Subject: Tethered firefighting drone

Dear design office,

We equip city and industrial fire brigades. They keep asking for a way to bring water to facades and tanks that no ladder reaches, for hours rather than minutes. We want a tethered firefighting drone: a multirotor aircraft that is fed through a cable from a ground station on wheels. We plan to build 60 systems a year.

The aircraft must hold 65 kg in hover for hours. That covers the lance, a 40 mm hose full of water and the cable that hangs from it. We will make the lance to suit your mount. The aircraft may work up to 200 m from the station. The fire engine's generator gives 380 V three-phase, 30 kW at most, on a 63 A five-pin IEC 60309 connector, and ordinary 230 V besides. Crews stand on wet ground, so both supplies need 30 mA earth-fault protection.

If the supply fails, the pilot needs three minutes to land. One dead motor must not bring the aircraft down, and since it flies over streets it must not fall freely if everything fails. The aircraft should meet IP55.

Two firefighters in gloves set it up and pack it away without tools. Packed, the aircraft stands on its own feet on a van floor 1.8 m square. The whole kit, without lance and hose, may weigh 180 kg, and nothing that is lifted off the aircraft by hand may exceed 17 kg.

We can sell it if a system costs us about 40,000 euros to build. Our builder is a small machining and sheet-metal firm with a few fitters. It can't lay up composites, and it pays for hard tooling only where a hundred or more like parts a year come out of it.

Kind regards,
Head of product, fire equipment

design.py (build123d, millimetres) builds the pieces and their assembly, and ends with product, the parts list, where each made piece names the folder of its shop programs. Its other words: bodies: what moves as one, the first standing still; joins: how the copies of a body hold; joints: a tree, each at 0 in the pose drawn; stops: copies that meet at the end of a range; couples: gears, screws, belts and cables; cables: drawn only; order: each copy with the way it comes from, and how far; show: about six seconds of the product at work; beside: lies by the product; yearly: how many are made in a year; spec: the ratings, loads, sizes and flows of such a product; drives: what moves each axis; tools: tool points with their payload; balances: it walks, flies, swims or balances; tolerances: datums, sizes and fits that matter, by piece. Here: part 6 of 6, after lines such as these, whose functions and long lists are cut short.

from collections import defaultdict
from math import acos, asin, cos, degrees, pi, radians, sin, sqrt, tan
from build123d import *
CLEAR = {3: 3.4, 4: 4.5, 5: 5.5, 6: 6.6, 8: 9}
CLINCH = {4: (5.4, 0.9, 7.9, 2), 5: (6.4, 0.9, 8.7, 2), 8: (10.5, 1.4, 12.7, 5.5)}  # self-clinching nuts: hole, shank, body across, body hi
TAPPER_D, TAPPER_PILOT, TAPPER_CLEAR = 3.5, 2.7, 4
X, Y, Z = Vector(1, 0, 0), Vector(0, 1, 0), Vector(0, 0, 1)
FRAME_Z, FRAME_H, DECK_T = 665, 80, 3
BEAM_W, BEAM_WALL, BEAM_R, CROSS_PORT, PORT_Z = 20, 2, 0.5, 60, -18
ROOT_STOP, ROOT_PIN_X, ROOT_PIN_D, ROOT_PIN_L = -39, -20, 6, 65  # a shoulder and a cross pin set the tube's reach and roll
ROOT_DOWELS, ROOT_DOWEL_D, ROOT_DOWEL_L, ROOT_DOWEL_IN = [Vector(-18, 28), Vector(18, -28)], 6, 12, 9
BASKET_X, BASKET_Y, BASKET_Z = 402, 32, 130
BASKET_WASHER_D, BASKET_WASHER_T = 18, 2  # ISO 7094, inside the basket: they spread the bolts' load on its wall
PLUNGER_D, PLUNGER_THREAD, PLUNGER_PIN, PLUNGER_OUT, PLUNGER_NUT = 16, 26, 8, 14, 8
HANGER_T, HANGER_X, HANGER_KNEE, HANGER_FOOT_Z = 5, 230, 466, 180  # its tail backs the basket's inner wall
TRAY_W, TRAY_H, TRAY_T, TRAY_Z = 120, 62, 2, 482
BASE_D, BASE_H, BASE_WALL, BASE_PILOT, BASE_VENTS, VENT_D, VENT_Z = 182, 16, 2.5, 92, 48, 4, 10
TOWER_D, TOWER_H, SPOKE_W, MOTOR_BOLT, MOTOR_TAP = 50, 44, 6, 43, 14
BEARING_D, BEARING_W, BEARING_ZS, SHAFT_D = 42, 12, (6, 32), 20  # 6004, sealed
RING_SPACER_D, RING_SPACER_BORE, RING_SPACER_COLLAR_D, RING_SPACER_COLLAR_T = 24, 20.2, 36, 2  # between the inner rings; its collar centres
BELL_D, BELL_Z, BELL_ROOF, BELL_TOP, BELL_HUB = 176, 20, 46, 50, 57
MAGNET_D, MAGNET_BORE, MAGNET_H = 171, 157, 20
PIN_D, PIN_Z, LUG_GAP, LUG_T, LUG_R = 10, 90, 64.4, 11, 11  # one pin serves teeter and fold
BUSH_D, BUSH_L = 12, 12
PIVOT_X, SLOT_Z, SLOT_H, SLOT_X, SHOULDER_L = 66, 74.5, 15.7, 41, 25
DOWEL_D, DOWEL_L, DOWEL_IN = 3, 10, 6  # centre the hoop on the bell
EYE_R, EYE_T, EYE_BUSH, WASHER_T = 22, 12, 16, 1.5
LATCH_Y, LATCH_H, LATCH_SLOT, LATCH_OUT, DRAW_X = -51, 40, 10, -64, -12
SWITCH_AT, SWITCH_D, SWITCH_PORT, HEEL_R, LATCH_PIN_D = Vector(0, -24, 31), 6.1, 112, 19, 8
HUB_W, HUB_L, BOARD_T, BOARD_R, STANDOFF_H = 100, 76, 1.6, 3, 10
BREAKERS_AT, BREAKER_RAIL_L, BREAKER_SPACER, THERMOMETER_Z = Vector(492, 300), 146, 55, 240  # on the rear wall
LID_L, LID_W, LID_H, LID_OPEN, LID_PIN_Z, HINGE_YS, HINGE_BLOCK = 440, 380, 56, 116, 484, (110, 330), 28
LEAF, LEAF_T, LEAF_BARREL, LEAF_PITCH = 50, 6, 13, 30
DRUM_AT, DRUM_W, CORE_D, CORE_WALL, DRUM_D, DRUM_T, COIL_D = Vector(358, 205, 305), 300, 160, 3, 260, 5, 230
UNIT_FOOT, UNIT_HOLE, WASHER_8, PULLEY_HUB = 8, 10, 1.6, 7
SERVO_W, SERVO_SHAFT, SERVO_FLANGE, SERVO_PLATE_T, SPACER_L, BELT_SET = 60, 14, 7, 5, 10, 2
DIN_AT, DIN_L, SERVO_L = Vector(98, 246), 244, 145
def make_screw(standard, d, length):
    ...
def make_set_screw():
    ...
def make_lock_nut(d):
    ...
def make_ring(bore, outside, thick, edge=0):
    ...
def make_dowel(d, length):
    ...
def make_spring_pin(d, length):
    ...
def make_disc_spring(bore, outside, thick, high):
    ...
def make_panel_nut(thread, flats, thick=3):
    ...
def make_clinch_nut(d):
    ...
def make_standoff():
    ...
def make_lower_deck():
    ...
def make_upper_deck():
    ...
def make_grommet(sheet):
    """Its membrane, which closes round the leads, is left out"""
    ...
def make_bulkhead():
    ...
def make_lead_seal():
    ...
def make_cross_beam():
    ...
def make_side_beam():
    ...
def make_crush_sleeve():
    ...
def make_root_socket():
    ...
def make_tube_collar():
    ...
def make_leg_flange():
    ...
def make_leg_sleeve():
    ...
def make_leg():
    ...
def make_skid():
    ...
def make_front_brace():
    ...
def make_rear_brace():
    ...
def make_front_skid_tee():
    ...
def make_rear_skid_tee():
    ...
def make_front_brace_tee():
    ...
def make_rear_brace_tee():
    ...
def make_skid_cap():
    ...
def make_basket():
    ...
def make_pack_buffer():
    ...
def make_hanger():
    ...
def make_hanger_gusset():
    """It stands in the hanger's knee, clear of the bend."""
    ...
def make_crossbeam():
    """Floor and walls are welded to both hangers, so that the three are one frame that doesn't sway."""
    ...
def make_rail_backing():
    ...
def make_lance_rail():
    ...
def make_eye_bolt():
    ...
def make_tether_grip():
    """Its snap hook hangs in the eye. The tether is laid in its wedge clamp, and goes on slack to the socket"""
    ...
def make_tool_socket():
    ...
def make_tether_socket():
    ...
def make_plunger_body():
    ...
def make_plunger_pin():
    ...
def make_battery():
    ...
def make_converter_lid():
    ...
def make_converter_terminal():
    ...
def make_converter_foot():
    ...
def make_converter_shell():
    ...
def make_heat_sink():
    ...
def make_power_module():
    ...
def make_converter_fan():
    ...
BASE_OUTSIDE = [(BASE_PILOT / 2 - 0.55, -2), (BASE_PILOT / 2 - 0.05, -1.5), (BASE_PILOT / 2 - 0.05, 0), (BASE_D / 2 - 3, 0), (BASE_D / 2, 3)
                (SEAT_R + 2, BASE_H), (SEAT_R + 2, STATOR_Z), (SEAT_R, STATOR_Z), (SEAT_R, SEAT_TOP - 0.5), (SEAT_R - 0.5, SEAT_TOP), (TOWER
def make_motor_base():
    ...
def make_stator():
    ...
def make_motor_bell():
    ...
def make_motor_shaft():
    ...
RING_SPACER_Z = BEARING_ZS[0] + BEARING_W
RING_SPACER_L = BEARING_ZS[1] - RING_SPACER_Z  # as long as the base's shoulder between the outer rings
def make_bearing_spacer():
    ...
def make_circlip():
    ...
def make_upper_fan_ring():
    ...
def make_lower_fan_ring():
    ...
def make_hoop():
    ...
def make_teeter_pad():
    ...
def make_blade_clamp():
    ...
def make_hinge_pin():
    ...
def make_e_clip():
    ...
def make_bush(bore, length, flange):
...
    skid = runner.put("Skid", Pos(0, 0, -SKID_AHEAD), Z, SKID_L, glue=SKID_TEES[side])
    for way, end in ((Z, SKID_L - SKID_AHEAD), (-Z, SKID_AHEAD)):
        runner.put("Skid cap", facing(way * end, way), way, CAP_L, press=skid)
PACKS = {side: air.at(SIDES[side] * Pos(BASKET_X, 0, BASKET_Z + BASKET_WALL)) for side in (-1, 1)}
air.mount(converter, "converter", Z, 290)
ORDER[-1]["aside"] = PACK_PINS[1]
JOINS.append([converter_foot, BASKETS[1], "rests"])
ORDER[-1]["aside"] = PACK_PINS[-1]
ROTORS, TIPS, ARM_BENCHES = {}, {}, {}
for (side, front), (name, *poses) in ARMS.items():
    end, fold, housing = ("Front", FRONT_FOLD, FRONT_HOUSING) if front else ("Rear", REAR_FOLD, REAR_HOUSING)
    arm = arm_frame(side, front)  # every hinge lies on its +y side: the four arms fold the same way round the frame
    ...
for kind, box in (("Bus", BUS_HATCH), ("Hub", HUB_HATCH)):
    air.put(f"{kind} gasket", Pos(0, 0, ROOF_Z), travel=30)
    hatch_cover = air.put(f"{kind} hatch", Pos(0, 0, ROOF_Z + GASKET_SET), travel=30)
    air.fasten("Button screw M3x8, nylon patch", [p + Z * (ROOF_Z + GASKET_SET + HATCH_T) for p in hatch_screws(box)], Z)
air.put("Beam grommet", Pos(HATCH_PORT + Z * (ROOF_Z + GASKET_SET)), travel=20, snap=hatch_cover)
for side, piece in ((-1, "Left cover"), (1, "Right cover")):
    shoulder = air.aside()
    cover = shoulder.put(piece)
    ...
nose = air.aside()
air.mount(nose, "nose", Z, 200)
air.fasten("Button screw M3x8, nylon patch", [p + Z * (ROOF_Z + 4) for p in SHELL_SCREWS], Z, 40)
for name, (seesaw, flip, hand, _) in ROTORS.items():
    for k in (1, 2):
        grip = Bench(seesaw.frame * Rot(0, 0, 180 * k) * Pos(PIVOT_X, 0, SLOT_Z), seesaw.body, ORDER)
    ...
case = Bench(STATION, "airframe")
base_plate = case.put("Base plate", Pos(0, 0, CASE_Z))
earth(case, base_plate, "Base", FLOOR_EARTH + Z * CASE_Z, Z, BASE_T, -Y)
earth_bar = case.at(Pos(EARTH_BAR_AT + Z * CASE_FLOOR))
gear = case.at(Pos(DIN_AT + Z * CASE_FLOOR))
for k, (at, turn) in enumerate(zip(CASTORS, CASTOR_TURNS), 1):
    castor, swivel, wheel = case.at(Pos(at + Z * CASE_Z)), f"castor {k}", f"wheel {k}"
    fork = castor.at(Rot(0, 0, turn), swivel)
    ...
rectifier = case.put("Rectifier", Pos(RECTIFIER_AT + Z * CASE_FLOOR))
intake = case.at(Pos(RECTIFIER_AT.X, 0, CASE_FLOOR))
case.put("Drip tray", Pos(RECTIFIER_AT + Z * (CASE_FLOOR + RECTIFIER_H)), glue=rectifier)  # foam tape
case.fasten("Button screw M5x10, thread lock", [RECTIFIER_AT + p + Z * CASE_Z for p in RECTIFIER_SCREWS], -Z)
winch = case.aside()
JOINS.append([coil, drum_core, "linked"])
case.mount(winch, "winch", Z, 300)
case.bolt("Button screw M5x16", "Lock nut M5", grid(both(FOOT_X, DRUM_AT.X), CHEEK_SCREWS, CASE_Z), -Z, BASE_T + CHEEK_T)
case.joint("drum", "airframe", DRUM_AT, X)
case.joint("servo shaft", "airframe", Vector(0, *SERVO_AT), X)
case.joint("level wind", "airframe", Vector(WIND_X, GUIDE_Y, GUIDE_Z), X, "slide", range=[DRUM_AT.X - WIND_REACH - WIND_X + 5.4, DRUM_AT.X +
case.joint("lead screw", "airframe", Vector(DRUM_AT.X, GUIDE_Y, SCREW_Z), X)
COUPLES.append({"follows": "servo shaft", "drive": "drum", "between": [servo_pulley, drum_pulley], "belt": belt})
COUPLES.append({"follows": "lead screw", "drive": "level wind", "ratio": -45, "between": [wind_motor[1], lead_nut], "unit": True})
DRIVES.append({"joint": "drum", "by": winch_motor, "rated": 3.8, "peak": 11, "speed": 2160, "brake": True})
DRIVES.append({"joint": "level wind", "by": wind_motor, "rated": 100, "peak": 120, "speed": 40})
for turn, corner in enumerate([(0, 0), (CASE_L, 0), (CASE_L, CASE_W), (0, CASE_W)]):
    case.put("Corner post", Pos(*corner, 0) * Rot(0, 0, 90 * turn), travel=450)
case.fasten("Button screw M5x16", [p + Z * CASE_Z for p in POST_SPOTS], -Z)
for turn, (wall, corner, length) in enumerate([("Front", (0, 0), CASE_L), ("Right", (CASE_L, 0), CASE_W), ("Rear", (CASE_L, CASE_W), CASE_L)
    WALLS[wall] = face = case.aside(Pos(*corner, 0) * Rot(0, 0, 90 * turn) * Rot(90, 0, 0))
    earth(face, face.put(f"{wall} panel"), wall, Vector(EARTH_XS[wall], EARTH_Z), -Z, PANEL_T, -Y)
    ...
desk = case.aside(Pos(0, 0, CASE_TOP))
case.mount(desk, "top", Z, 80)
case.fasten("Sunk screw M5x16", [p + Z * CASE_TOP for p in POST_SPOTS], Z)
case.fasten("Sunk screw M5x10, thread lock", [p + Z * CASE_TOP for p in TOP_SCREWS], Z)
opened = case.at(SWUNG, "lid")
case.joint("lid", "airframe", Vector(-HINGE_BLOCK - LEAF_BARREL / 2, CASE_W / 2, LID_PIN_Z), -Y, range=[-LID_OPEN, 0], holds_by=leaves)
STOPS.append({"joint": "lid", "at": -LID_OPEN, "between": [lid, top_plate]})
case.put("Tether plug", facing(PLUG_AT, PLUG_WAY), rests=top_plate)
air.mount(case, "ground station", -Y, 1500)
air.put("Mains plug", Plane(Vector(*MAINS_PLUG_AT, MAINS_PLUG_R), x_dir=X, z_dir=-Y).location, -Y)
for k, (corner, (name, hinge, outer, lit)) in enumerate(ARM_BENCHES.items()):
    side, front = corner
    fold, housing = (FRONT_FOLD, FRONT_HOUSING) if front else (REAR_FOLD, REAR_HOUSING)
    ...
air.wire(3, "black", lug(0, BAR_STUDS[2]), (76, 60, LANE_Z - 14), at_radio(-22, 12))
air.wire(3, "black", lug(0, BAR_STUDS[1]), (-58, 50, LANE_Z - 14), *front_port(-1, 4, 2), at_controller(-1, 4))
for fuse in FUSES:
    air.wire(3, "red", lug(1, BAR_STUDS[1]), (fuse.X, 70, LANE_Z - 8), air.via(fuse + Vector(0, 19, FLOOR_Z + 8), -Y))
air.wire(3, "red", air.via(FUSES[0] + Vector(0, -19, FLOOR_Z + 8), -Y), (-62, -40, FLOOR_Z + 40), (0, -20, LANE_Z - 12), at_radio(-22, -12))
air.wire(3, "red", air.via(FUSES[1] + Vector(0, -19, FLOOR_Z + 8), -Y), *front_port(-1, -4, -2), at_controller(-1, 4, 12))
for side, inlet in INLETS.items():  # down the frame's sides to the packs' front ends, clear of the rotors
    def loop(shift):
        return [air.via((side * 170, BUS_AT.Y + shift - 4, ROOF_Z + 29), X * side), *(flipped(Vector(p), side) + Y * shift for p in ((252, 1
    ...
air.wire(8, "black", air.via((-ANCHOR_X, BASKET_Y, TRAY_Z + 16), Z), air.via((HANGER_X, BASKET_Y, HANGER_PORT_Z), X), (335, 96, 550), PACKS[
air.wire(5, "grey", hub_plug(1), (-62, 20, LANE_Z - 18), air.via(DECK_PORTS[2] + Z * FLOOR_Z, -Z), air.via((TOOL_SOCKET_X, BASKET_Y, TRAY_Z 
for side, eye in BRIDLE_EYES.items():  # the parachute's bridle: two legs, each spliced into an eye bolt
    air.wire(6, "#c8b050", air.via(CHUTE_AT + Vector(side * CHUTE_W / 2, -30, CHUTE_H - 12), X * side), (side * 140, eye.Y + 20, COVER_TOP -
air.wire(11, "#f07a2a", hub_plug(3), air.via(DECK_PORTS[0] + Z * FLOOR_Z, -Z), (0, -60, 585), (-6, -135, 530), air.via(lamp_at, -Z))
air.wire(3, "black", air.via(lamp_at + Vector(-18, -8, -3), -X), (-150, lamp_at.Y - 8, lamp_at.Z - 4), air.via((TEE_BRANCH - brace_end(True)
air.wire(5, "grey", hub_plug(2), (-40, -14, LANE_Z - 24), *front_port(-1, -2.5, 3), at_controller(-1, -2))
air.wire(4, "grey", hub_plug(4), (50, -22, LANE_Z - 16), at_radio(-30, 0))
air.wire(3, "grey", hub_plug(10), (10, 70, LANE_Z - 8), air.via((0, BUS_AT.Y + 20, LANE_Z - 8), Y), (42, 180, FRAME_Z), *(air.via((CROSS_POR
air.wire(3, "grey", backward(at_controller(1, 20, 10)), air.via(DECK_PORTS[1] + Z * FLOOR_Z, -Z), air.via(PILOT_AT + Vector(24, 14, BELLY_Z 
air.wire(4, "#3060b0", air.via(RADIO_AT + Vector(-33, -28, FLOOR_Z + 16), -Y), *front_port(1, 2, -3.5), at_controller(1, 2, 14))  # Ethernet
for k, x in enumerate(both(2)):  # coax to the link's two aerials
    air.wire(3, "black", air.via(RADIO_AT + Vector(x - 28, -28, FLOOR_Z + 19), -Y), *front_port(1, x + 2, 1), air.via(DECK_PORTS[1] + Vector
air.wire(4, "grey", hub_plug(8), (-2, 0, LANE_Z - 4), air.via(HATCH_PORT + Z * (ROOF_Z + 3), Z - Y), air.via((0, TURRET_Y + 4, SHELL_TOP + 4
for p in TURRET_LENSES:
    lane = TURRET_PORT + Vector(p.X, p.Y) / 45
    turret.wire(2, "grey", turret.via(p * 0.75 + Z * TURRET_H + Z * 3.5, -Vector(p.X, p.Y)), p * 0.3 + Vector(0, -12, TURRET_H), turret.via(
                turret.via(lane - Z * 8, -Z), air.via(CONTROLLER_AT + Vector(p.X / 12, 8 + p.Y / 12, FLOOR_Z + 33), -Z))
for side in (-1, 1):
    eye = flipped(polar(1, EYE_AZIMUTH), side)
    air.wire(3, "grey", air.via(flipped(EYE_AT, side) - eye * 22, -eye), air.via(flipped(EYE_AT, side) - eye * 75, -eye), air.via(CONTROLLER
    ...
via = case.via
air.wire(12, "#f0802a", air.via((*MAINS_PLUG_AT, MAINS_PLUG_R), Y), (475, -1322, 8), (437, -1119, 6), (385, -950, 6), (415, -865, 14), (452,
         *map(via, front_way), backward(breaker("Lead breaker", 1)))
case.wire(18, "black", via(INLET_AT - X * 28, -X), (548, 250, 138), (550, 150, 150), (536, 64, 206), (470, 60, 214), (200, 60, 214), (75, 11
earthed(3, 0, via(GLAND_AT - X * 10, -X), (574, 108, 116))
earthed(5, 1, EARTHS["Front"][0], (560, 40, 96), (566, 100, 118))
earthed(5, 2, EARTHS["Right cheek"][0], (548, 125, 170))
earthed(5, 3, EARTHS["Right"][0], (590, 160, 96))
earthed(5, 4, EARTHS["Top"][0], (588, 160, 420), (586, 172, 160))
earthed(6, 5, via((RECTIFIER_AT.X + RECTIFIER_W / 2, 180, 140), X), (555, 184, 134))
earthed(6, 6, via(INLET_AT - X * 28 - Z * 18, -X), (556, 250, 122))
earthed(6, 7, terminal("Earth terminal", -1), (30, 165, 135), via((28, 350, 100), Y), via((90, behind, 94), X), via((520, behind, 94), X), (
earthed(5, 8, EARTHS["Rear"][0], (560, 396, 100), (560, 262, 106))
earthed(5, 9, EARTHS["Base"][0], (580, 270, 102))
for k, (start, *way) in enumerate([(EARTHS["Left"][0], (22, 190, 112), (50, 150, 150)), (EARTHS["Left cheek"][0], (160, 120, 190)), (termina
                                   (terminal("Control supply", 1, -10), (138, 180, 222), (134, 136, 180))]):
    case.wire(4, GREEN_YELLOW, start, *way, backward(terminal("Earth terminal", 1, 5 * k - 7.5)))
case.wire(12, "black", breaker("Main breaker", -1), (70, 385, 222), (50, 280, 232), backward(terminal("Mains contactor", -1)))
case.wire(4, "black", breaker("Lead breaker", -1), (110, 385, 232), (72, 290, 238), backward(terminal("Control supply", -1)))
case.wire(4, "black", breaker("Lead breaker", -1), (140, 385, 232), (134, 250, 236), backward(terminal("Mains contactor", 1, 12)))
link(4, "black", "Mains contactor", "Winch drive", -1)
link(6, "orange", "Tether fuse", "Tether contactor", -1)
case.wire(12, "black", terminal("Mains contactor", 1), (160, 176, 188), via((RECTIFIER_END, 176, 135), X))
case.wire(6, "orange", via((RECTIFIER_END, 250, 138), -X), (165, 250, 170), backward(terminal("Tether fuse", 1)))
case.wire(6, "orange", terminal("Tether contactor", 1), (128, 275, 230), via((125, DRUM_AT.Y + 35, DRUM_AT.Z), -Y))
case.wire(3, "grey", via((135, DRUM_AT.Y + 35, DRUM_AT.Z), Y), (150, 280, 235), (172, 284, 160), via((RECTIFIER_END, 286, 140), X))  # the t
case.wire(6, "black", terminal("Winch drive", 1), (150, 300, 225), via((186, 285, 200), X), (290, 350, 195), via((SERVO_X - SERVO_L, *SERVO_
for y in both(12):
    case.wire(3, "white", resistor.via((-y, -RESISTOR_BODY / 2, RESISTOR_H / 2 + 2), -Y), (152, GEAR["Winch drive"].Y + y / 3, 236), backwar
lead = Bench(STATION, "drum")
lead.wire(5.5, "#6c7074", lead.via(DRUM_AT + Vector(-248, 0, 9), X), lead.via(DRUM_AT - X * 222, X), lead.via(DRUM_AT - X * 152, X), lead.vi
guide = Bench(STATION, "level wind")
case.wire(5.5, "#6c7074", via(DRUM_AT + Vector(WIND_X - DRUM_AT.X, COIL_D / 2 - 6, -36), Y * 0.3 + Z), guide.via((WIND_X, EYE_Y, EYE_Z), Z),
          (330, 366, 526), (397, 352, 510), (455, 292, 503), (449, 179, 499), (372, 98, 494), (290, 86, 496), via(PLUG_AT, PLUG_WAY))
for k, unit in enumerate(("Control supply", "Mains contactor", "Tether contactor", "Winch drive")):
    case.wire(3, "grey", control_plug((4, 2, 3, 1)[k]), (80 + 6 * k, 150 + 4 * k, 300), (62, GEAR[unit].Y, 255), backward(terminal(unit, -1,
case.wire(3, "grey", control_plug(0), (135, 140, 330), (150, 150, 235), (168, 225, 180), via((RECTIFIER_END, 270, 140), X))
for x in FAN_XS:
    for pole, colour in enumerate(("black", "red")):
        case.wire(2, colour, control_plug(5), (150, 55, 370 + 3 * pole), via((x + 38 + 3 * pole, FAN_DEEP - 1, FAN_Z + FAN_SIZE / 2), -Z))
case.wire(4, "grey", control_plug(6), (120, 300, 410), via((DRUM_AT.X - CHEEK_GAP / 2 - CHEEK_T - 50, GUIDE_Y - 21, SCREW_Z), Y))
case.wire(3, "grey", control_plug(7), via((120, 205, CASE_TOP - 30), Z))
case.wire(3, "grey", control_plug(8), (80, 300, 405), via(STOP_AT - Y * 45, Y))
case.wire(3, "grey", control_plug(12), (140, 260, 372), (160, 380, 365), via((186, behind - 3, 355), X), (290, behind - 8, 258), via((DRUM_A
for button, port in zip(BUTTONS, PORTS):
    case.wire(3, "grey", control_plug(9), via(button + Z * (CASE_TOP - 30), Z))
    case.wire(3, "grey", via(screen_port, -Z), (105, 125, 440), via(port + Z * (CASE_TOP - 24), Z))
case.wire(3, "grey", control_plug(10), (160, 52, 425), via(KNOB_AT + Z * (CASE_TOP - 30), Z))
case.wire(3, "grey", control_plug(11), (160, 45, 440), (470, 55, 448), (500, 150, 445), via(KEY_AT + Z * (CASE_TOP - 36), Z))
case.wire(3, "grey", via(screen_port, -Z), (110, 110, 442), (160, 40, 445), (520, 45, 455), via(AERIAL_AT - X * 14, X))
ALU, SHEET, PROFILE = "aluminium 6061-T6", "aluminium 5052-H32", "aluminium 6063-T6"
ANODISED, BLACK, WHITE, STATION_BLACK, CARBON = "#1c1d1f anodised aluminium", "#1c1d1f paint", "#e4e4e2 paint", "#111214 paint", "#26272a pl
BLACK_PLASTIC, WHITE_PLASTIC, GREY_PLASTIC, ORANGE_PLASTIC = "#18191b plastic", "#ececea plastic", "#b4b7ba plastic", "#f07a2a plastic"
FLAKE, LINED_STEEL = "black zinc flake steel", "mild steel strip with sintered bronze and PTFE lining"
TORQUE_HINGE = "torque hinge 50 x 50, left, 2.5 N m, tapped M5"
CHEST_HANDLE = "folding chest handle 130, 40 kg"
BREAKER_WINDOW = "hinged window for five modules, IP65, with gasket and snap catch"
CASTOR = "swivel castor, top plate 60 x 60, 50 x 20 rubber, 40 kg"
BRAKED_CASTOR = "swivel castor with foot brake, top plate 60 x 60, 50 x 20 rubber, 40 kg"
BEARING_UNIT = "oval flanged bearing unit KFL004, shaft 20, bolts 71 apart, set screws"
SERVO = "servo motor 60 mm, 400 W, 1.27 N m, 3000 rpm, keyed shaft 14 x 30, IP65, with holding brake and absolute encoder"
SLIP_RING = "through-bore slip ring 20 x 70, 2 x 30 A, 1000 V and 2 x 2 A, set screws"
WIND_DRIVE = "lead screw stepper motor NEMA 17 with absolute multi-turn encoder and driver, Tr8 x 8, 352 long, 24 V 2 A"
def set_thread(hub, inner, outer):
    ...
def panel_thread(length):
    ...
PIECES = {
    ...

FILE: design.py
    "Top plate": made("top_plate", ALU, STATION_BLACK),
    "Corner post": made("corner_post", PROFILE, STATION_BLACK),
    "Front panel": made("front_panel", SHEET, STATION_BLACK),
    "Rear panel": made("rear_panel", SHEET, STATION_BLACK),
    "Left panel": made("left_panel", SHEET, STATION_BLACK),
    "Right panel": made("right_panel", SHEET, STATION_BLACK),
    "Station lid": made("station_lid", SHEET, STATION_BLACK),
    "Wall angle": made("wall_angle", PROFILE, "aluminium"),
    "Drip tray": made("drip_tray", SHEET, "aluminium"),
    "Intake duct": made("intake_duct", SHEET, "aluminium"),
    "Rain hood": made("rain_hood", SHEET, STATION_BLACK),
    "Earth stud": {"bought": "STUD M6x16"},
    "Earth tag": bought("crimp ring terminal M6, 10 mm2", "copper", "tin", 4),
    "Earth bar": bought("ten-way earth bar 16 mm2", "brass", "brass", 180, threads=threads(4, EARTH_BAR_SCREWS, Z, 9)),
    "Mains inlet": bought("five-pin panel inlet 63 A, 400 V, IEC 60309", "PA6 V0", "red plastic", 330),
    "Hinge block": made("hinge_block", ALU, ANODISED),
    "Fixed leaf": bought(TORQUE_HINGE, "zinc", "chrome", 75, threads=threads(5, leaf_holes(-1), Z, LEAF_T)),
    "Moving leaf": bought(TORQUE_HINGE, "zinc", "chrome", 50, threads=threads(5, leaf_holes(1), Z, LEAF_T)),
    "Window frame": made("window_frame", "stainless steel 304", "stainless steel"),
    "Window": made("window", "acrylic", "clear"),
    "Touch screen": bought("7 inch touch panel 24 V 5 W, with adhesive gasket", "PC-ABS", "#8496b0 plastic", 480),
    "Push button": bought("sealed flush push switch for a 22 hole, latching, 24 V 5 A", "stainless steel 304", "stainless steel", 34, threads=[panel_thread(16)]),
    "Tension knob": bought("panel potentiometer 22 mm, 10 k, with knob", "aluminium", "aluminium", 70, threads=[panel_thread(16)]),
    "Key switch": bought("key selector switch 22 mm, 2 NO", "PA6", BLACK_PLASTIC, 55, threads=[panel_thread(16)]),
    "Data socket": bought("USB panel socket 22 mm", "PA6", "dark grey plastic", 18, threads=[panel_thread(16)]),
    "Stop button": bought("sealed one-piece emergency stop switch for a 22 hole, 2 NC", "PA6", "red plastic", 55, threads=[panel_thread(16)]),
    "Coil thermometer": bought("infrared thermometer for a 22 hole, 24 V, CAN, IP67", "stainless steel 304", "stainless steel", 70, threads=[panel_thread(16)]),
    "Bluetooth aerial": bought("Bluetooth panel aerial 22 mm", "ASA", BLACK_PLASTIC, 25, threads=[panel_thread(14)]),
    "Panel nut": bought("panel nut M22 x 1", "nickel brass", "nickel", 5, threads=[thread(22, 1, (0, 0, 0), (0, 0, 3))]),
    "Mains gland": bought("cable gland M25 x 1.5", "PA6", BLACK_PLASTIC, 18, threads=[thread(25, 1.5, (0, 0, 0), (0, 0, -10), True)]),
    "Gland nut": bought("gland lock nut M25 x 1.5", "PA6", BLACK_PLASTIC, 3, threads=[thread(25, 1.5, (0, 0, 0), (0, 0, 5))]),
    "Case fan": bought("sealed axial fan 92 x 92 x 38, 24 V 26 W, 270 m3/h", "PBT-GF30", BLACK_PLASTIC, 220),
    "Fan guard": bought("fan guard for a 92 fan", "ABS", "#3c3e40 plastic", 38),
    "Fan screw": bought("self-tapping fan screw 5 x 17, countersunk", "stainless steel 304", FLAKE, 3, threads=[thread(5, -1.8, (0, 0, -3.1), (0, 0, -17), True)]),
    "Handle plate": bought(CHEST_HANDLE, "steel", "black paint", 95),
    "Handle bail": bought(CHEST_HANDLE, "steel", "black paint", 110),
    "Castor plate": bought(CASTOR, "zinc steel", "zinc steel", 86),
    "Castor fork": bought(CASTOR, "zinc steel", "zinc steel", 93),
    "Castor wheel": bought(CASTOR, "rubber", "dark grey rubber", 33),
    "Braked castor plate": bought(BRAKED_CASTOR, "zinc steel", "zinc steel", 86),
    "Braked castor fork": bought(BRAKED_CASTOR, "zinc steel", "zinc steel", 111),
    "Braked castor wheel": bought(BRAKED_CASTOR, "rubber", "dark grey rubber", 33),
    "Brake pedal": bought(BRAKED_CASTOR, "zinc steel", "black paint", 26),
    "Rectifier": bought("isolated rectifier module 380 V three-phase to 1000 V DC, 30 kW, with fans, precharge, insulation monitor, interlock input and bleed resistors, coated boards", "galvanised steel", "zinc steel", 15000, threads=threads(5, RECTIFIER_SCREWS, Z, 10)),
    "DIN rail": bought("DIN rail 35 x 7.5 x 244", "zinc steel", "zinc steel", 80),
    "Breaker rail": bought("DIN rail 35 x 7.5 x 146", "zinc steel", "zinc steel", 48),
    "Rail spacer": bought("hexagon spacer M4 x 55, female at both ends", "aluminium", "aluminium", 6, threads=threads(4, [Vector()], Z, 10) + threads(4, [Z * BREAKER_SPACER], -Z, 10)),
    "Breaker window": bought(BREAKER_WINDOW, "PC", GREY_PLASTIC, 40),
    "Breaker flap": bought(BREAKER_WINDOW, "PC", "clear", 24),
    "Earth terminal": bought("six-way earth terminal 16 mm2, rail clip", "PA6 V0", "#7ab030 plastic", 90),
    "Lead breaker": bought("residual-current breaker 10 A, 30 mA, 230 V, rail clip", "PA6 V0", GREY_PLASTIC, 120),
    "Main breaker": bought("four-pole residual-current circuit breaker 63 A, 30 mA, type B, 400 V, rail clip", "PA6 V0", GREY_PLASTIC, 520),
    "Mains contactor": bought("three-pole contactor 65 A with auxiliary contact, coil 24 V, rail clip", "PA6 V0", GREY_PLASTIC, 850),
    "Control supply": bought("power supply 230 V to 24 V, 240 W, rail clip", "aluminium", "aluminium", 700),
    "Tether fuse": bought("fuse holder 50 A with DC fuse 40 A, 1000 V, rail clip", "PA6 V0", GREY_PLASTIC, 130),
    "Tether contactor": bought("DC contactor 50 A, 1000 V, coil 24 V, rail clip", "PA6 V0", BLACK_PLASTIC, 320),
    "Winch drive": bought("servo drive 230 V 400 W, with brake output and braking chopper, rail clip", "PC-ABS V0", BLACK_PLASTIC, 800),
    "Braking resistor": bought("aluminium-clad braking resistor 100 ohm, 100 W, 165 x 40 x 20, IP65", "aluminium", "aluminium", 230),
    "Control board": made("control_board", "FR4", "green"),
    "Left cheek": made("left_cheek", SHEET, "aluminium"),
    "Right cheek": made("right_cheek", SHEET, "aluminium"),
    "Clinch nut M4": {"bought": "CLINCH M4"},
    "Clinch nut M5": {"bought": "CLINCH M5"},
    "Clinch nut M8": bought("self-clinching nut M8", "zinc steel", "zinc steel", 3.5, threads=[thread(8, 1.25, (0, 0, CLINCH[8][3]), (0, 0, -CLINCH[8][1]))]),
    "Washer M8": {"bought": "ISO7089 M8"},
    "Servo plate": made("servo_plate", ALU, "aluminium"),
    "Servo spacer": bought("aluminium round spacer M5 x 10, plain, outside 10", "aluminium", "aluminium", 1.5),
    "Drum core": made("drum_core", ALU, "aluminium"),
    "Drum flange": made("drum_flange", ALU, "aluminium"),
    "Drum journal": made("drum_journal", "stainless steel 303", "stainless steel"),
    "Parallel key": bought("parallel key DIN6885 A 6 x 6 x 20", "steel C45", "steel", 5),
    "Tether coil": bought("tether cable 5.5, 1000 V 30 A, with pilot pair, aramid braid, 240 m wound", "copper and PTFE", "#6c7074 plastic", 10800),
    "Tether plug": bought("touch-proof circular plug, size 20, 2 x 30 A 1000 V and a pilot pair that breaks first", "PBT-GF30 V0", "#3d8fd6 plastic", 60),
    "Bearing housing": bought(BEARING_UNIT, "zinc", "zinc steel", 110),
    "Bearing insert": bought(BEARING_UNIT, "bearing steel 100Cr6", "steel", 85, threads=set_thread("Bearing insert", 10, 15)),
    "Drum pulley": bought("timing pulley HTD 5M, 60 teeth, 15 mm belt, bore 20, keyway, set screws", "aluminium", "aluminium", 385, threads=set_thread("pulley", 10, 25)),
    "Servo pulley": bought("timing pulley HTD 5M, 20 teeth, 15 mm belt, bore 14, keyway, set screw", "aluminium", "aluminium", 42, threads=set_thread("pulley", 7, 12.5)),
    "Winch belt": bought("timing belt HTD 5M, 15 wide, endless, 600 long, 120 teeth", "rubber", "black rubber", 30.5, flexible=True),
    "Winch servo": bought(SERVO, "aluminium", "black paint", 1700),
    "Servo shaft": bought(SERVO, "steel", "steel", 93),
    "Slip ring stator": bought(SLIP_RING, "aluminium", "aluminium", 330),
    "Slip ring rotor": bought(SLIP_RING, "PBT-GF30 V0", BLACK_PLASTIC, 70, threads=set_thread("Slip ring rotor", 10, 18)),
    "Set screw, thread lock": {"bought": "ISO4026 M4x6"},
    "Mains plug": bought("splashproof earthed mains plug 16 A, 250 V, with 30 mA residual-current breaker and cord grip", "PA6 V0", BLACK_PLASTIC, 250),
    "Guide rod": made("guide_rod", "stainless steel 303", "stainless steel"),
    "Wind stepper": bought(WIND_DRIVE, "laminated steel", "black paint", 450, threads=threads(3, STEPPER_SCREWS, -Z, 5)),
    "Lead screw": bought(WIND_DRIVE, "stainless steel 304", "stainless steel", 131),
    "Lead nut": bought(WIND_DRIVE, "brass", "brass", 14),
    "End bush": bought("flanged composite bush 8 x 10 x 5.5, flange 15", LINED_STEEL, "tin-plated steel", 1.8),
    "Wind carriage": made("wind_carriage", "PA12", GREY_PLASTIC),
    "Fairlead": bought("ceramic trumpet guide, bore 9, flare R17, spigot 16", "ceramic", "dark grey plastic", 40),
    "Standoff": bought("hexagon standoff M3 x 10, male and female", "nickel brass", "nickel", 2, threads=[thread(3, 0.5, (0, 0, 0), (0, 0, -6), True), thread(3, 0.5, (0, 0, STANDOFF_H), (0, 0, STANDOFF_H - 7))]),
    "Button screw M3x8, nylon patch": {"bought": "ISO7380 M3x8", "finish": FLAKE},
    "Button screw M4x10": {"bought": "ISO7380 M4x10", "finish": FLAKE},
    "Button screw M4x10, nylon patch": {"bought": "ISO7380 M4x10", "finish": FLAKE},
    "Button screw M4x12, nylon patch": {"bought": "ISO7380 M4x12", "finish": FLAKE},
    "Button screw M4x16": {"bought": "ISO7380 M4x16", "finish": FLAKE},
    "Button screw M4x40, thread lock": {"bought": "ISO7380 M4x40", "finish": FLAKE},
    "Button screw M4x6, thread lock": {"bought": "ISO7380 M4x6", "finish": FLAKE},
    "Button screw M5x10, thread lock": {"bought": "ISO7380 M5x10", "finish": FLAKE},
    "Button screw M5x12, thread lock": {"bought": "ISO7380 M5x12", "finish": FLAKE},
    "Button screw M5x16": {"bought": "ISO7380 M5x16", "finish": FLAKE},
    "Button screw M5x16, thread lock": {"bought": "ISO7380 M5x16", "finish": FLAKE},
    "Button screw M5x20": {"bought": "ISO7380 M5x20", "finish": FLAKE},
    "Button screw M5x25, thread lock": {"bought": "ISO7380 M5x25", "finish": FLAKE},
    "Button screw M5x55": {"bought": "ISO7380 M5x55", "finish": FLAKE},
    "Button screw M5x8, thread lock": {"bought": "ISO7380 M5x8", "finish": FLAKE},
    "Button screw M6x16, thread lock": {"bought": "ISO7380 M6x16", "finish": FLAKE},
    "Button screw M6x20, thread lock": {"bought": "ISO7380 M6x20", "finish": FLAKE},
    "Button screw M8x20, thread lock": {"bought": "ISO7380 M8x20", "finish": FLAKE},
    "Cap screw M3x6": {"bought": "ISO4762 M3x6", "finish": FLAKE},
    "Cap screw M3x8": {"bought": "ISO4762 M3x8", "finish": FLAKE},
    "Cap screw M4x12": {"bought": "ISO4762 M4x12", "finish": FLAKE},
    "Cap screw M5x100": {"bought": "ISO4762 M5x100", "finish": FLAKE},
    "Cap screw M5x12, thread lock": {"bought": "ISO4762 M5x12", "finish": FLAKE},
    "Cap screw M5x40, thread lock": {"bought": "ISO4762 M5x40", "finish": FLAKE},
    "Cap screw M6x80": {"bought": "ISO4762 M6x80", "finish": FLAKE},
    "Cap screw M6x90": {"bought": "ISO4762 M6x90", "finish": FLAKE},
    "Hex bolt M6x20, thread lock": {"bought": "ISO4017 M6x20", "finish": FLAKE},
    "Lock nut M4": {"bought": "ISO10511 M4"},
    "Lock nut M5": {"bought": "ISO7040 M5"},
    "Lock nut M6": {"bought": "ISO7040 M6"},
    "Lock nut M8": {"bought": "ISO7040 M8"},
    "Sunk screw M4x16, nylon patch": {"bought": "ISO10642 M4x16", "finish": FLAKE},
    "Sunk screw M5x10, thread lock": {"bought": "ISO10642 M5x10", "finish": FLAKE},
    "Sunk screw M5x16": {"bought": "ISO10642 M5x16", "finish": FLAKE},
    "Tapping screw 3.5x13": {"bought": "TAPPING 3.5x13", "finish": FLAKE},
    "Tapping screw 3.5x35": {"bought": "TAPPING 3.5x35", "finish": FLAKE},
    "Tapping screw 3.5x9.5": {"bought": "TAPPING 3.5x9.5", "finish": FLAKE},
}


def copies(piece, shape):
    return [place * shape for place in PLACES[piece]]


if __name__ == "__main__":
    assembly = Compound(children=[
        *copies("Lower deck", make_lower_deck()),  # Lower deck
        *copies("Upper deck", make_upper_deck()),  # Upper deck

        *copies("Cross beam", make_cross_beam()),  # Cross beam
        *copies("Side beam", make_side_beam()),  # Side beam
        *copies("Crush sleeve", make_crush_sleeve()),  # Crush sleeve
        *copies("Root socket", make_root_socket()),  # Root socket
        *copies("Root dowel", make_dowel(ROOT_DOWEL_D, ROOT_DOWEL_L)),  # Root dowel
        *copies("Root pin", make_spring_pin(ROOT_PIN_D, ROOT_PIN_L)),  # Root pin
        *copies("Tube collar", make_tube_collar()),  # Tube collar
        *copies("Bulkhead", make_bulkhead()),  # Bulkhead
        *copies("Lead seal", make_lead_seal()),  # Lead seal
        *copies("Leg flange", make_leg_flange()),  # Leg flange
        *copies("Leg sleeve", make_leg_sleeve()),  # Leg sleeve
        *copies("Leg", make_leg()),  # Leg
        *copies("Skid", make_skid()),  # Skid
        *copies("Front brace", make_front_brace()),  # Front brace
        *copies("Rear brace", make_rear_brace()),  # Rear brace
        *copies("Front skid tee", make_front_skid_tee()),  # Front skid tee
        *copies("Rear skid tee", make_rear_skid_tee()),  # Rear skid tee
        *copies("Front brace tee", make_front_brace_tee()),  # Front brace tee
        *copies("Rear brace tee", make_rear_brace_tee()),  # Rear brace tee
        *copies("Skid cap", make_skid_cap()),  # Skid cap
        *copies("Grommet", make_grommet(DECK_T)),  # Grommet
        *copies("Beam grommet", make_grommet(BEAM_WALL)),  # Beam grommet
        *copies("Hanger grommet", make_grommet(HANGER_T)),  # Hanger grommet
        *copies("Hanger", make_hanger()),  # Hanger
        *copies("Hanger gusset", make_hanger_gusset()),  # Hanger gusset
        *copies("Crossbeam", make_crossbeam()),  # Crossbeam
        *copies("Rail backing", make_rail_backing()),  # Rail backing
        *copies("Lance rail", make_lance_rail()),  # Lance rail
        *copies("Tether eye", make_eye_bolt()),  # Tether eye
        *copies("Bridle eye", make_eye_bolt()),  # Bridle eye
        *copies("Tether grip", make_tether_grip()),  # Tether grip
        *copies("Basket", make_basket()),  # Basket
        *copies("Basket washer", make_ring(CLEAR[5], BASKET_WASHER_D, BASKET_WASHER_T)),  # Basket washer
        *copies("Pack buffer", make_pack_buffer()),  # Pack buffer
        *copies("Plunger body", make_plunger_body()),  # Plunger body
        *copies("Plunger pin", make_plunger_pin()),  # Plunger pin
        *copies("Plunger nut", make_panel_nut(PLUNGER_D, 24, PLUNGER_NUT)),  # Plunger nut
        *copies("Tether socket", make_tether_socket()),  # Tether socket
        *copies("Tool socket", make_tool_socket()),  # Tool socket
        *copies("Battery", make_battery()),  # Battery
        *copies("Converter foot", make_converter_foot()),  # Converter foot
        *copies("Converter shell", make_converter_shell()),  # Converter shell
        *copies("Converter lid", make_converter_lid()),  # Converter lid
        *copies("Output terminal", make_converter_terminal()),  # Output terminal
        *copies("Tether terminal", make_converter_terminal()),  # Tether terminal
        *copies("Heat sink", make_heat_sink()),  # Heat sink
        *copies("Power module", make_power_module()),  # Power module
        *copies("Converter fan", make_converter_fan()),  # Converter fan
        *copies("Motor base", make_motor_base()),  # Motor base
        *copies("Stator", make_stator()),  # Stator
        *copies("Magnet ring", make_ring(MAGNET_BORE, MAGNET_D, MAGNET_H, 0.5)),  # Magnet ring
        *copies("Motor bell", make_motor_bell()),  # Motor bell
        *copies("Motor shaft", make_motor_shaft()),  # Motor shaft
        *copies("Bearing outer ring", make_ring(27.2, BEARING_D, BEARING_W, 0.6)),  # Bearing outer ring
        *copies("Bearing inner ring", make_ring(SHAFT_D, 27, BEARING_W, 0.6)),  # Bearing inner ring
        *copies("Bearing spacer", make_bearing_spacer()),  # Bearing spacer
        *copies("Shaft washer", make_ring(SHAFT_D + 0.1, 26, BELL_ROOF - TOWER_H)),  # Shaft washer
        *copies("Circlip", make_circlip()),  # Circlip
        *copies("Upper fan ring", make_upper_fan_ring()),  # Upper fan ring
        *copies("Lower fan ring", make_lower_fan_ring()),  # Lower fan ring
        *copies("Hoop", make_hoop()),  # Hoop
        *copies("Hoop dowel", make_dowel(DOWEL_D, DOWEL_L)),  # Hoop dowel
        *copies("Teeter pad", make_teeter_pad()),  # Teeter pad
        *copies("Blade clamp", make_blade_clamp()),  # Blade clamp
        *copies("Hinge pin", make_hinge_pin()),  # Hinge pin
        *copies("E-clip", make_e_clip()),  # E-clip
        *copies("Flanged bush", make_bush(PIN_D, BUSH_L, 18)),  # Flanged bush
        *copies("Blade CCW", make_blade_ccw()),  # Blade CCW
        *copies("Blade CCW underside", make_blade_ccw_underside()),  # Blade CCW underside
        *copies("Blade CW", make_blade_cw()),  # Blade CW
        *copies("Blade CW underside", make_blade_cw_underside()),  # Blade CW underside
        *copies("Blade bush", make_ring(PIN_D + 0.05, EYE_BUSH, EYE_T)),  # Blade bush
        *copies("Blade washer", make_ring(PIN_D + 0.25, 20, WASHER_T)),  # Blade washer
        *copies("Blade spring", make_disc_spring(10.2, 20, 0.5, SLOT_H - EYE_T - 2 * WASHER_T + 0.2)),  # Blade spring
        *copies("Blade screw, thread lock", make_blade_screw()),  # Blade screw, thread lock
        *copies("Motor mount", make_motor_mount()),  # Motor mount
        *copies("Arm lamp", make_arm_lamp()),  # Arm lamp
        *copies("Inner knuckle", make_inner_knuckle()),  # Inner knuckle
        *copies("Outer knuckle", make_outer_knuckle()),  # Outer knuckle
        *copies("Latch lever", make_latch_lever()),  # Latch lever
        *copies("Latch tongue", make_latch_tongue()),  # Latch tongue
        *copies("Latch barrel", make_latch_barrel()),  # Latch barrel
        *copies("Latch spring", make_latch_spring()),  # Latch spring
        *copies("Catch body", make_catch_body()),  # Catch body
        *copies("Catch pin", make_catch_pin()),  # Catch pin
        *copies("Jam nut", make_panel_nut(8, 13, 4)),  # Jam nut
        *copies("Draw bolt", make_draw_bolt()),  # Draw bolt
        *copies("Latch pin", make_spring_pin(LATCH_PIN_D, LATCH_H)),  # Latch pin
        *copies("Lock switch", make_lock_switch()),  # Lock switch
        *copies("Front inner tube", make_front_inner_tube()),  # Front inner tube
        *copies("Rear inner tube", make_rear_inner_tube()),  # Rear inner tube
        *copies("Front outer tube", make_front_outer_tube()),  # Front outer tube
        *copies("Rear outer tube", make_rear_outer_tube()),  # Rear outer tube
        *copies("Controller housing", make_controller_housing()),  # Controller housing
        *copies("Housing strap", make_housing_strap()),  # Housing strap
        *copies("Blade fork", make_blade_fork()),  # Blade fork
        *copies("Motor controller", make_motor_controller()),  # Motor controller
        *copies("Nose shell", make_nose_shell()),  # Nose shell
        *copies("Tie mount", make_tie_mount()),  # Tie mount
        *copies("Camera pod", make_camera_pod()),  # Camera pod
        *copies("Left cover", make_left_cover()),  # Left cover
        *copies("Right cover", make_right_cover()),  # Right cover
        *copies("Radome", make_radome()),  # Radome
        *copies("Turret cap", make_turret_cap()),  # Turret cap
        *copies("Turret camera", make_turret_camera()),  # Turret camera
        *copies("Side camera", make_side_camera()),  # Side camera
        *copies("Rear camera", make_rear_camera()),  # Rear camera
        *copies("Radar", make_radar()),  # Radar
        *copies("Satellite antenna", make_satellite_antenna()),  # Satellite antenna
        *copies("Flight controller", make_flight_controller()),  # Flight controller
        *copies("Radio", make_radio()),  # Radio
        *copies("Pilot camera", make_pilot_camera()),  # Pilot camera
        *copies("Parachute", make_parachute()),  # Parachute
        *copies("Chute plate", make_chute_plate()),  # Chute plate
        *copies("Hub board", make_hub_board()),  # Hub board
        *copies("Bus carrier", make_bus_carrier()),  # Bus carrier
        *copies("Busbar", make_busbar()),  # Busbar
        *copies("Bus hatch", make_bus_hatch()),  # Bus hatch
        *copies("Bus gasket", make_bus_gasket()),  # Bus gasket
        *copies("Hub hatch", make_hub_hatch()),  # Hub hatch
        *copies("Hub gasket", make_hub_gasket()),  # Hub gasket
        *copies("Avionics fuse", make_avionics_fuse()),  # Avionics fuse
        *copies("Cable lug", make_cable_lug()),  # Cable lug
        *copies("Terminal screw", make_terminal_screw()),  # Terminal screw
        *copies("Power socket", make_power_socket()),  # Power socket
        *copies("Power plug", make_power_plug(-1)),  # Power plug
        *copies("Converter plug", make_power_plug(1)),  # Converter plug
        *copies("Work lamp", make_work_lamp()),  # Work lamp
        *copies("Base plate", make_base_plate()),  # Base plate
        *copies("Top plate", make_top_plate()),  # Top plate
        *copies("Corner post", make_corner_post()),  # Corner post
        *copies("Front panel", make_front_panel()),  # Front panel
        *copies("Rear panel", make_rear_panel()),  # Rear panel
        *copies("Left panel", make_left_panel()),  # Left panel
        *copies("Right panel", make_right_panel()),  # Right panel
        *copies("Station lid", make_station_lid()),  # Station lid
        *copies("Wall angle", make_wall_angle()),  # Wall angle
        *copies("Drip tray", make_drip_tray()),  # Drip tray
        *copies("Intake duct", make_intake_duct()),  # Intake duct
        *copies("Rain hood", make_rain_hood()),  # Rain hood
        *copies("Earth stud", make_earth_stud()),  # Earth stud
        *copies("Earth tag", make_earth_tag()),  # Earth tag
        *copies("Earth bar", make_earth_bar()),  # Earth bar
        *copies("Mains inlet", make_mains_inlet()),  # Mains inlet
        *copies("Hinge block", make_hinge_block()),  # Hinge block
        *copies("Fixed leaf", make_fixed_leaf()),  # Fixed leaf
        *copies("Moving leaf", make_moving_leaf()),  # Moving leaf
        *copies("Window frame", make_window_frame()),  # Window frame
        *copies("Window", make_window()),  # Window
        *copies("Touch screen", make_touch_screen()),  # Touch screen
        *copies("Push button", make_push_button()),  # Push button
        *copies("Tension knob", make_tension_knob()),  # Tension knob
        *copies("Key switch", make_key_switch()),  # Key switch
        *copies("Data socket", make_data_socket()),  # Data socket
        *copies("Stop button", make_stop_button()),  # Stop button
        *copies("Coil thermometer", make_coil_thermometer()),  # Coil thermometer
        *copies("Bluetooth aerial", make_bluetooth_aerial()),  # Bluetooth aerial
        *copies("Panel nut", make_panel_nut(22, 25)),  # Panel nut
        *copies("Mains gland", make_gland()),  # Mains gland
        *copies("Gland nut", make_panel_nut(25, 32, 5)),  # Gland nut
        *copies("Case fan", make_case_fan()),  # Case fan
        *copies("Fan guard", make_fan_guard()),  # Fan guard
        *copies("Fan screw", make_fan_screw()),  # Fan screw
        *copies("Handle plate", make_handle_plate()),  # Handle plate
        *copies("Handle bail", make_handle_bail()),  # Handle bail
        *copies("Castor plate", make_castor_plate()),  # Castor plate
        *copies("Castor fork", castor_fork(False)),  # Castor fork
        *copies("Castor wheel", make_castor_wheel()),  # Castor wheel
        *copies("Braked castor plate", make_castor_plate()),  # Braked castor plate
        *copies("Braked castor fork", castor_fork(True)),  # Braked castor fork
        *copies("Braked castor wheel", make_castor_wheel()),  # Braked castor wheel
        *copies("Brake pedal", make_brake_pedal()),  # Brake pedal
        *copies("Rectifier", make_rectifier()),  # Rectifier
        *copies("DIN rail", din_rail(DIN_L, DIN_SCREWS)),  # DIN rail
        *copies("Breaker rail", din_rail(BREAKER_RAIL_L, RAIL_SPACERS)),  # Breaker rail
        *copies("Rail spacer", make_rail_spacer()),  # Rail spacer
        *copies("Breaker window", make_breaker_window()),  # Breaker window
        *copies("Breaker flap", make_breaker_flap()),  # Breaker flap
        *copies("Earth terminal", rail_unit("Earth terminal")),  # Earth terminal
        *copies("Lead breaker", rail_unit("Lead breaker")),  # Lead breaker
        *copies("Main breaker", rail_unit("Main breaker")),  # Main breaker
        *copies("Mains contactor", rail_unit("Mains contactor")),  # Mains contactor
        *copies("Control supply", rail_unit("Control supply")),  # Control supply
        *copies("Tether fuse", rail_unit("Tether fuse")),  # Tether fuse
        *copies("Tether contactor", rail_unit("Tether contactor")),  # Tether contactor
        *copies("Winch drive", rail_unit("Winch drive")),  # Winch drive
        *copies("Braking resistor", make_braking_resistor()),  # Braking resistor
        *copies("Control board", make_control_board()),  # Control board
        *copies("Left cheek", make_left_cheek()),  # Left cheek
        *copies("Right cheek", make_right_cheek()),  # Right cheek
        *copies("Clinch nut M4", make_clinch_nut(4)),  # Clinch nut M4
        *copies("Clinch nut M5", make_clinch_nut(5)),  # Clinch nut M5
        *copies("Clinch nut M8", make_clinch_nut(8)),  # Clinch nut M8
        *copies("Washer M8", make_ring(8.4, 16, WASHER_8)),  # Washer M8
        *copies("Servo plate", make_servo_plate()),  # Servo plate
        *copies("Servo spacer", make_ring(5.3, 10, SPACER_L)),  # Servo spacer
        *copies("Drum core", make_drum_core()),  # Drum core
        *copies("Drum flange", make_drum_flange()),  # Drum flange
        *copies("Drum journal", make_drum_journal()),  # Drum journal
        *copies("Parallel key", make_parallel_key()),  # Parallel key
        *copies("Tether coil", make_ring(CORE_D, COIL_D, DRUM_W - 10)),  # Tether coil
        *copies("Tether plug", make_tether_plug()),  # Tether plug
        *copies("Bearing housing", make_bearing_housing()),  # Bearing housing
        *copies("Bearing insert", make_bearing_insert()),  # Bearing insert
        *copies("Drum pulley", make_drum_pulley()),  # Drum pulley
        *copies("Servo pulley", make_servo_pulley()),  # Servo pulley
        *copies("Winch belt", make_winch_belt()),  # Winch belt
        *copies("Winch servo", make_winch_servo()),  # Winch servo
        *copies("Servo shaft", make_servo_shaft()),  # Servo shaft
        *copies("Slip ring stator", make_slip_ring_stator()),  # Slip ring stator
        *copies("Slip ring rotor", make_slip_ring_rotor()),  # Slip ring rotor
        *copies("Set screw, thread lock", make_set_screw()),  # Set screw, thread lock
        *copies("Mains plug", make_mains_plug()),  # Mains plug
        *copies("Guide rod", make_guide_rod()),  # Guide rod
        *copies("Wind stepper", make_wind_stepper()),  # Wind stepper
        *copies("Lead screw", make_lead_screw()),  # Lead screw
        *copies("Lead nut", make_lead_nut()),  # Lead nut
        *copies("End bush", make_bush(8, 5.5, 15)),  # End bush
        *copies("Wind carriage", make_wind_carriage()),  # Wind carriage
        *copies("Fairlead", make_fairlead()),  # Fairlead
        *copies("Standoff", make_standoff()),  # Standoff
        *copies("Button screw M3x8, nylon patch", make_screw("ISO7380", 3, 8)),  # Button screw M3x8, nylon patch
        *copies("Button screw M4x10", make_screw("ISO7380", 4, 10)),  # Button screw M4x10
        *copies("Button screw M4x10, nylon patch", make_screw("ISO7380", 4, 10)),  # Button screw M4x10, nylon patch
        *copies("Button screw M4x12, nylon patch", make_screw("ISO7380", 4, 12)),  # Button screw M4x12, nylon patch
        *copies("Button screw M4x16", make_screw("ISO7380", 4, 16)),  # Button screw M4x16
        *copies("Button screw M4x40, thread lock", make_screw("ISO7380", 4, 40)),  # Button screw M4x40, thread lock
        *copies("Button screw M4x6, thread lock", make_screw("ISO7380", 4, 6)),  # Button screw M4x6, thread lock
        *copies("Button screw M5x10, thread lock", make_screw("ISO7380", 5, 10)),  # Button screw M5x10, thread lock
        *copies("Button screw M5x12, thread lock", make_screw("ISO7380", 5, 12)),  # Button screw M5x12, thread lock
        *copies("Button screw M5x16", make_screw("ISO7380", 5, 16)),  # Button screw M5x16
        *copies("Button screw M5x16, thread lock", make_screw("ISO7380", 5, 16)),  # Button screw M5x16, thread lock
        *copies("Button screw M5x20", make_screw("ISO7380", 5, 20)),  # Button screw M5x20
        *copies("Button screw M5x25, thread lock", make_screw("ISO7380", 5, 25)),  # Button screw M5x25, thread lock
        *copies("Button screw M5x55", make_screw("ISO7380", 5, 55)),  # Button screw M5x55
        *copies("Button screw M5x8, thread lock", make_screw("ISO7380", 5, 8)),  # Button screw M5x8, thread lock
        *copies("Button screw M6x16, thread lock", make_screw("ISO7380", 6, 16)),  # Button screw M6x16, thread lock
        *copies("Button screw M6x20, thread lock", make_screw("ISO7380", 6, 20)),  # Button screw M6x20, thread lock
        *copies("Button screw M8x20, thread lock", make_screw("ISO7380", 8, 20)),  # Button screw M8x20, thread lock
        *copies("Cap screw M3x6", make_screw("ISO4762", 3, 6)),  # Cap screw M3x6
        *copies("Cap screw M3x8", make_screw("ISO4762", 3, 8)),  # Cap screw M3x8
        *copies("Cap screw M4x12", make_screw("ISO4762", 4, 12)),  # Cap screw M4x12
        *copies("Cap screw M5x100", make_screw("ISO4762", 5, 100)),  # Cap screw M5x100
        *copies("Cap screw M5x12, thread lock", make_screw("ISO4762", 5, 12)),  # Cap screw M5x12, thread lock
        *copies("Cap screw M5x40, thread lock", make_screw("ISO4762", 5, 40)),  # Cap screw M5x40, thread lock
        *copies("Cap screw M6x80", make_screw("ISO4762", 6, 80)),  # Cap screw M6x80
        *copies("Cap screw M6x90", make_screw("ISO4762", 6, 90)),  # Cap screw M6x90
        *copies("Hex bolt M6x20, thread lock", make_screw("ISO4017", 6, 20)),  # Hex bolt M6x20, thread lock
        *copies("Lock nut M4", make_lock_nut(4)),  # Lock nut M4
        *copies("Lock nut M5", make_lock_nut(5)),  # Lock nut M5
        *copies("Lock nut M6", make_lock_nut(6)),  # Lock nut M6
        *copies("Lock nut M8", make_lock_nut(8)),  # Lock nut M8
        *copies("Sunk screw M4x16, nylon patch", make_screw("ISO10642", 4, 16)),  # Sunk screw M4x16, nylon patch
        *copies("Sunk screw M5x10, thread lock", make_screw("ISO10642", 5, 10)),  # Sunk screw M5x10, thread lock
        *copies("Sunk screw M5x16", make_screw("ISO10642", 5, 16)),  # Sunk screw M5x16
        *copies("Tapping screw 3.5x13", make_screw("TAPPING", TAPPER_D, 13)),  # Tapping screw 3.5x13
        *copies("Tapping screw 3.5x35", make_screw("TAPPING", TAPPER_D, 35)),  # Tapping screw 3.5x35
        *copies("Tapping screw 3.5x9.5", make_screw("TAPPING", TAPPER_D, 9.5)),  # Tapping screw 3.5x9.5
    ])

product = {
    "name": "Tethered firefighting multirotor drone with ground station",
    "yearly": 60,
    "pieces": PIECES,

    "bodies": BODIES,
    "joins": JOINS,
    "joints": JOINTS,
    "stops": STOPS,
    "couples": COUPLES,
    "drives": DRIVES,
    # 380 V three-phase, 50 A: Mains inlet, Main breaker (30 mA), Mains contactor, Rectifier. The generator's cable, fed through the kit's 30 mA breaker box, isn't plugged in. Both breakers are worked through the rear wall's window.
    #   Earth: both supplies to the Earth bar, and from it to base, top, panels, cheeks and Rectifier, and by the Earth terminal to rail, Winch drive and Control supply.
    # 230 V, 3 A: Mains plug (30 mA), orange lead, gland, Lead breaker, then Control supply, and Winch drive through the Mains contactor's auxiliary contact. The servo's brake closes when its drive is dead.
    #   While the tether is pulled out the servo generates up to 90 W, which the Winch drive's chopper puts into the Braking resistor by two leads.
    # 1000 V, 30 A: Rectifier, Tether fuse, Tether contactor, slip ring, tether, its plug, Tether socket, Tether terminal, the two Power modules of 12.5 kW.
    #   The Rectifier limits the current to the tether's 30 A; the 40 A fuse clears a short circuit.
    #   The socket bridges the tether's pilot pair; with the plug out, the Rectifier's interlock is open and its output dead.
    #   for hours at full load, all but one layer is paid out, and what doesn't fly is laid on the ground.
    # 24 V, 6 A: Control supply to Control board, which switches both contactor coils and the fans, feeds screen, thermometer and level wind, commands them, the Rectifier and the Winch drive
    #   (servo, brake and encoder) over CAN, and reads buttons, knob and key; USB and aerial go to the screen. The Stop button lies in series with both coils and the level wind; the rotors fly on with the Battery.
    # 58.8 V, 425 A (800 A peak with the Battery): converter and Battery by 2 x 95 mm2 each to Converter plug and Power plug, wired alike, whose sockets are bolted on the Busbars; 2 x 25 mm2 to each arm,
    #   2 x 16 mm2 between its two Motor controllers, and 3 x 16 mm2 to each motor. The Battery feeds the bus through its ideal diode and takes at most 40 A from it. The modules feed the converter's fans.
    # 58.8 V, 0.2 A: Busbars, second Avionics fuse, Flight controller, which also takes 12 V from the hub and feeds all cameras and both Satellite antennas.
    # 12 V, 7 A: Busbars, first Avionics fuse, the Radio unit's supply, then through Hub board, with a fuse for each branch, to Flight controller, Radar, lamps, Lock switches, Tool socket and Parachute,
    #   which has its own cell; CAN to the controllers and the Battery. Radio: Ethernet to the Flight controller, and two coax to the aerials on the Pilot camera.
    # The parachute's bridle and the tether are among the cables; a lead of several cores is drawn as one
    "cables": CABLES,
    "order": ORDER,
    # Spacer and shoulder match within the bearings' end play, so that the balls carry nothing of the press
    "tolerances": {"Bearing spacer": {"datums": [[RING_SPACER_D / 2 - 0.5, 0, 0]], "features": [{"at": [RING_SPACER_D / 2 - 0.5, 0, RING_SPACER_L], "place": 0.02}]},
                   "Motor base": {"datums": [[BASE_PILOT / 2 + 5, 0, 0], [BASE_OUTSIDE[1][0], 0, -1]],
                                  "features": [{"at": [BEARING_D / 2 - 1, 0, z], "place": 0.02} for z in (RING_SPACER_Z, BEARING_ZS[1])]}},
    "balances": True,
    "beside": ["Base plate-1"],  # the whole station
    "tools": [{"on": "Lance rail-1", "at": [0, BASKET_Y, TRAY_Z - 24], "payload_kg": 65}],  # lance and hose are taken off
    "show": [{"move": {"lid": -LID_OPEN, **{f"{name} teeter": -tip for name, tip in TIPS.items()}}, "seconds": 1.2},
             {"move": {**{name: 360 for name in ROTORS}, "drum": 180}, "seconds": 1.6, "steady": True},
             {"move": {**{name: 1800 for name in ROTORS}, "drum": 1440, "level wind": 170}, "seconds": 3.2, "steady": True}],
    # Cooling air goes down through the converter's lid, fins and foot, through the station from the front fans over the coil to the upper rear vent, and from under the floor through the Rectifier to the lower one;
    # water runs only in hose and lance, which are taken off.
    "spec": {"grams": 143000, "volts": 380, "watts": 30000, "ip": 55},
}
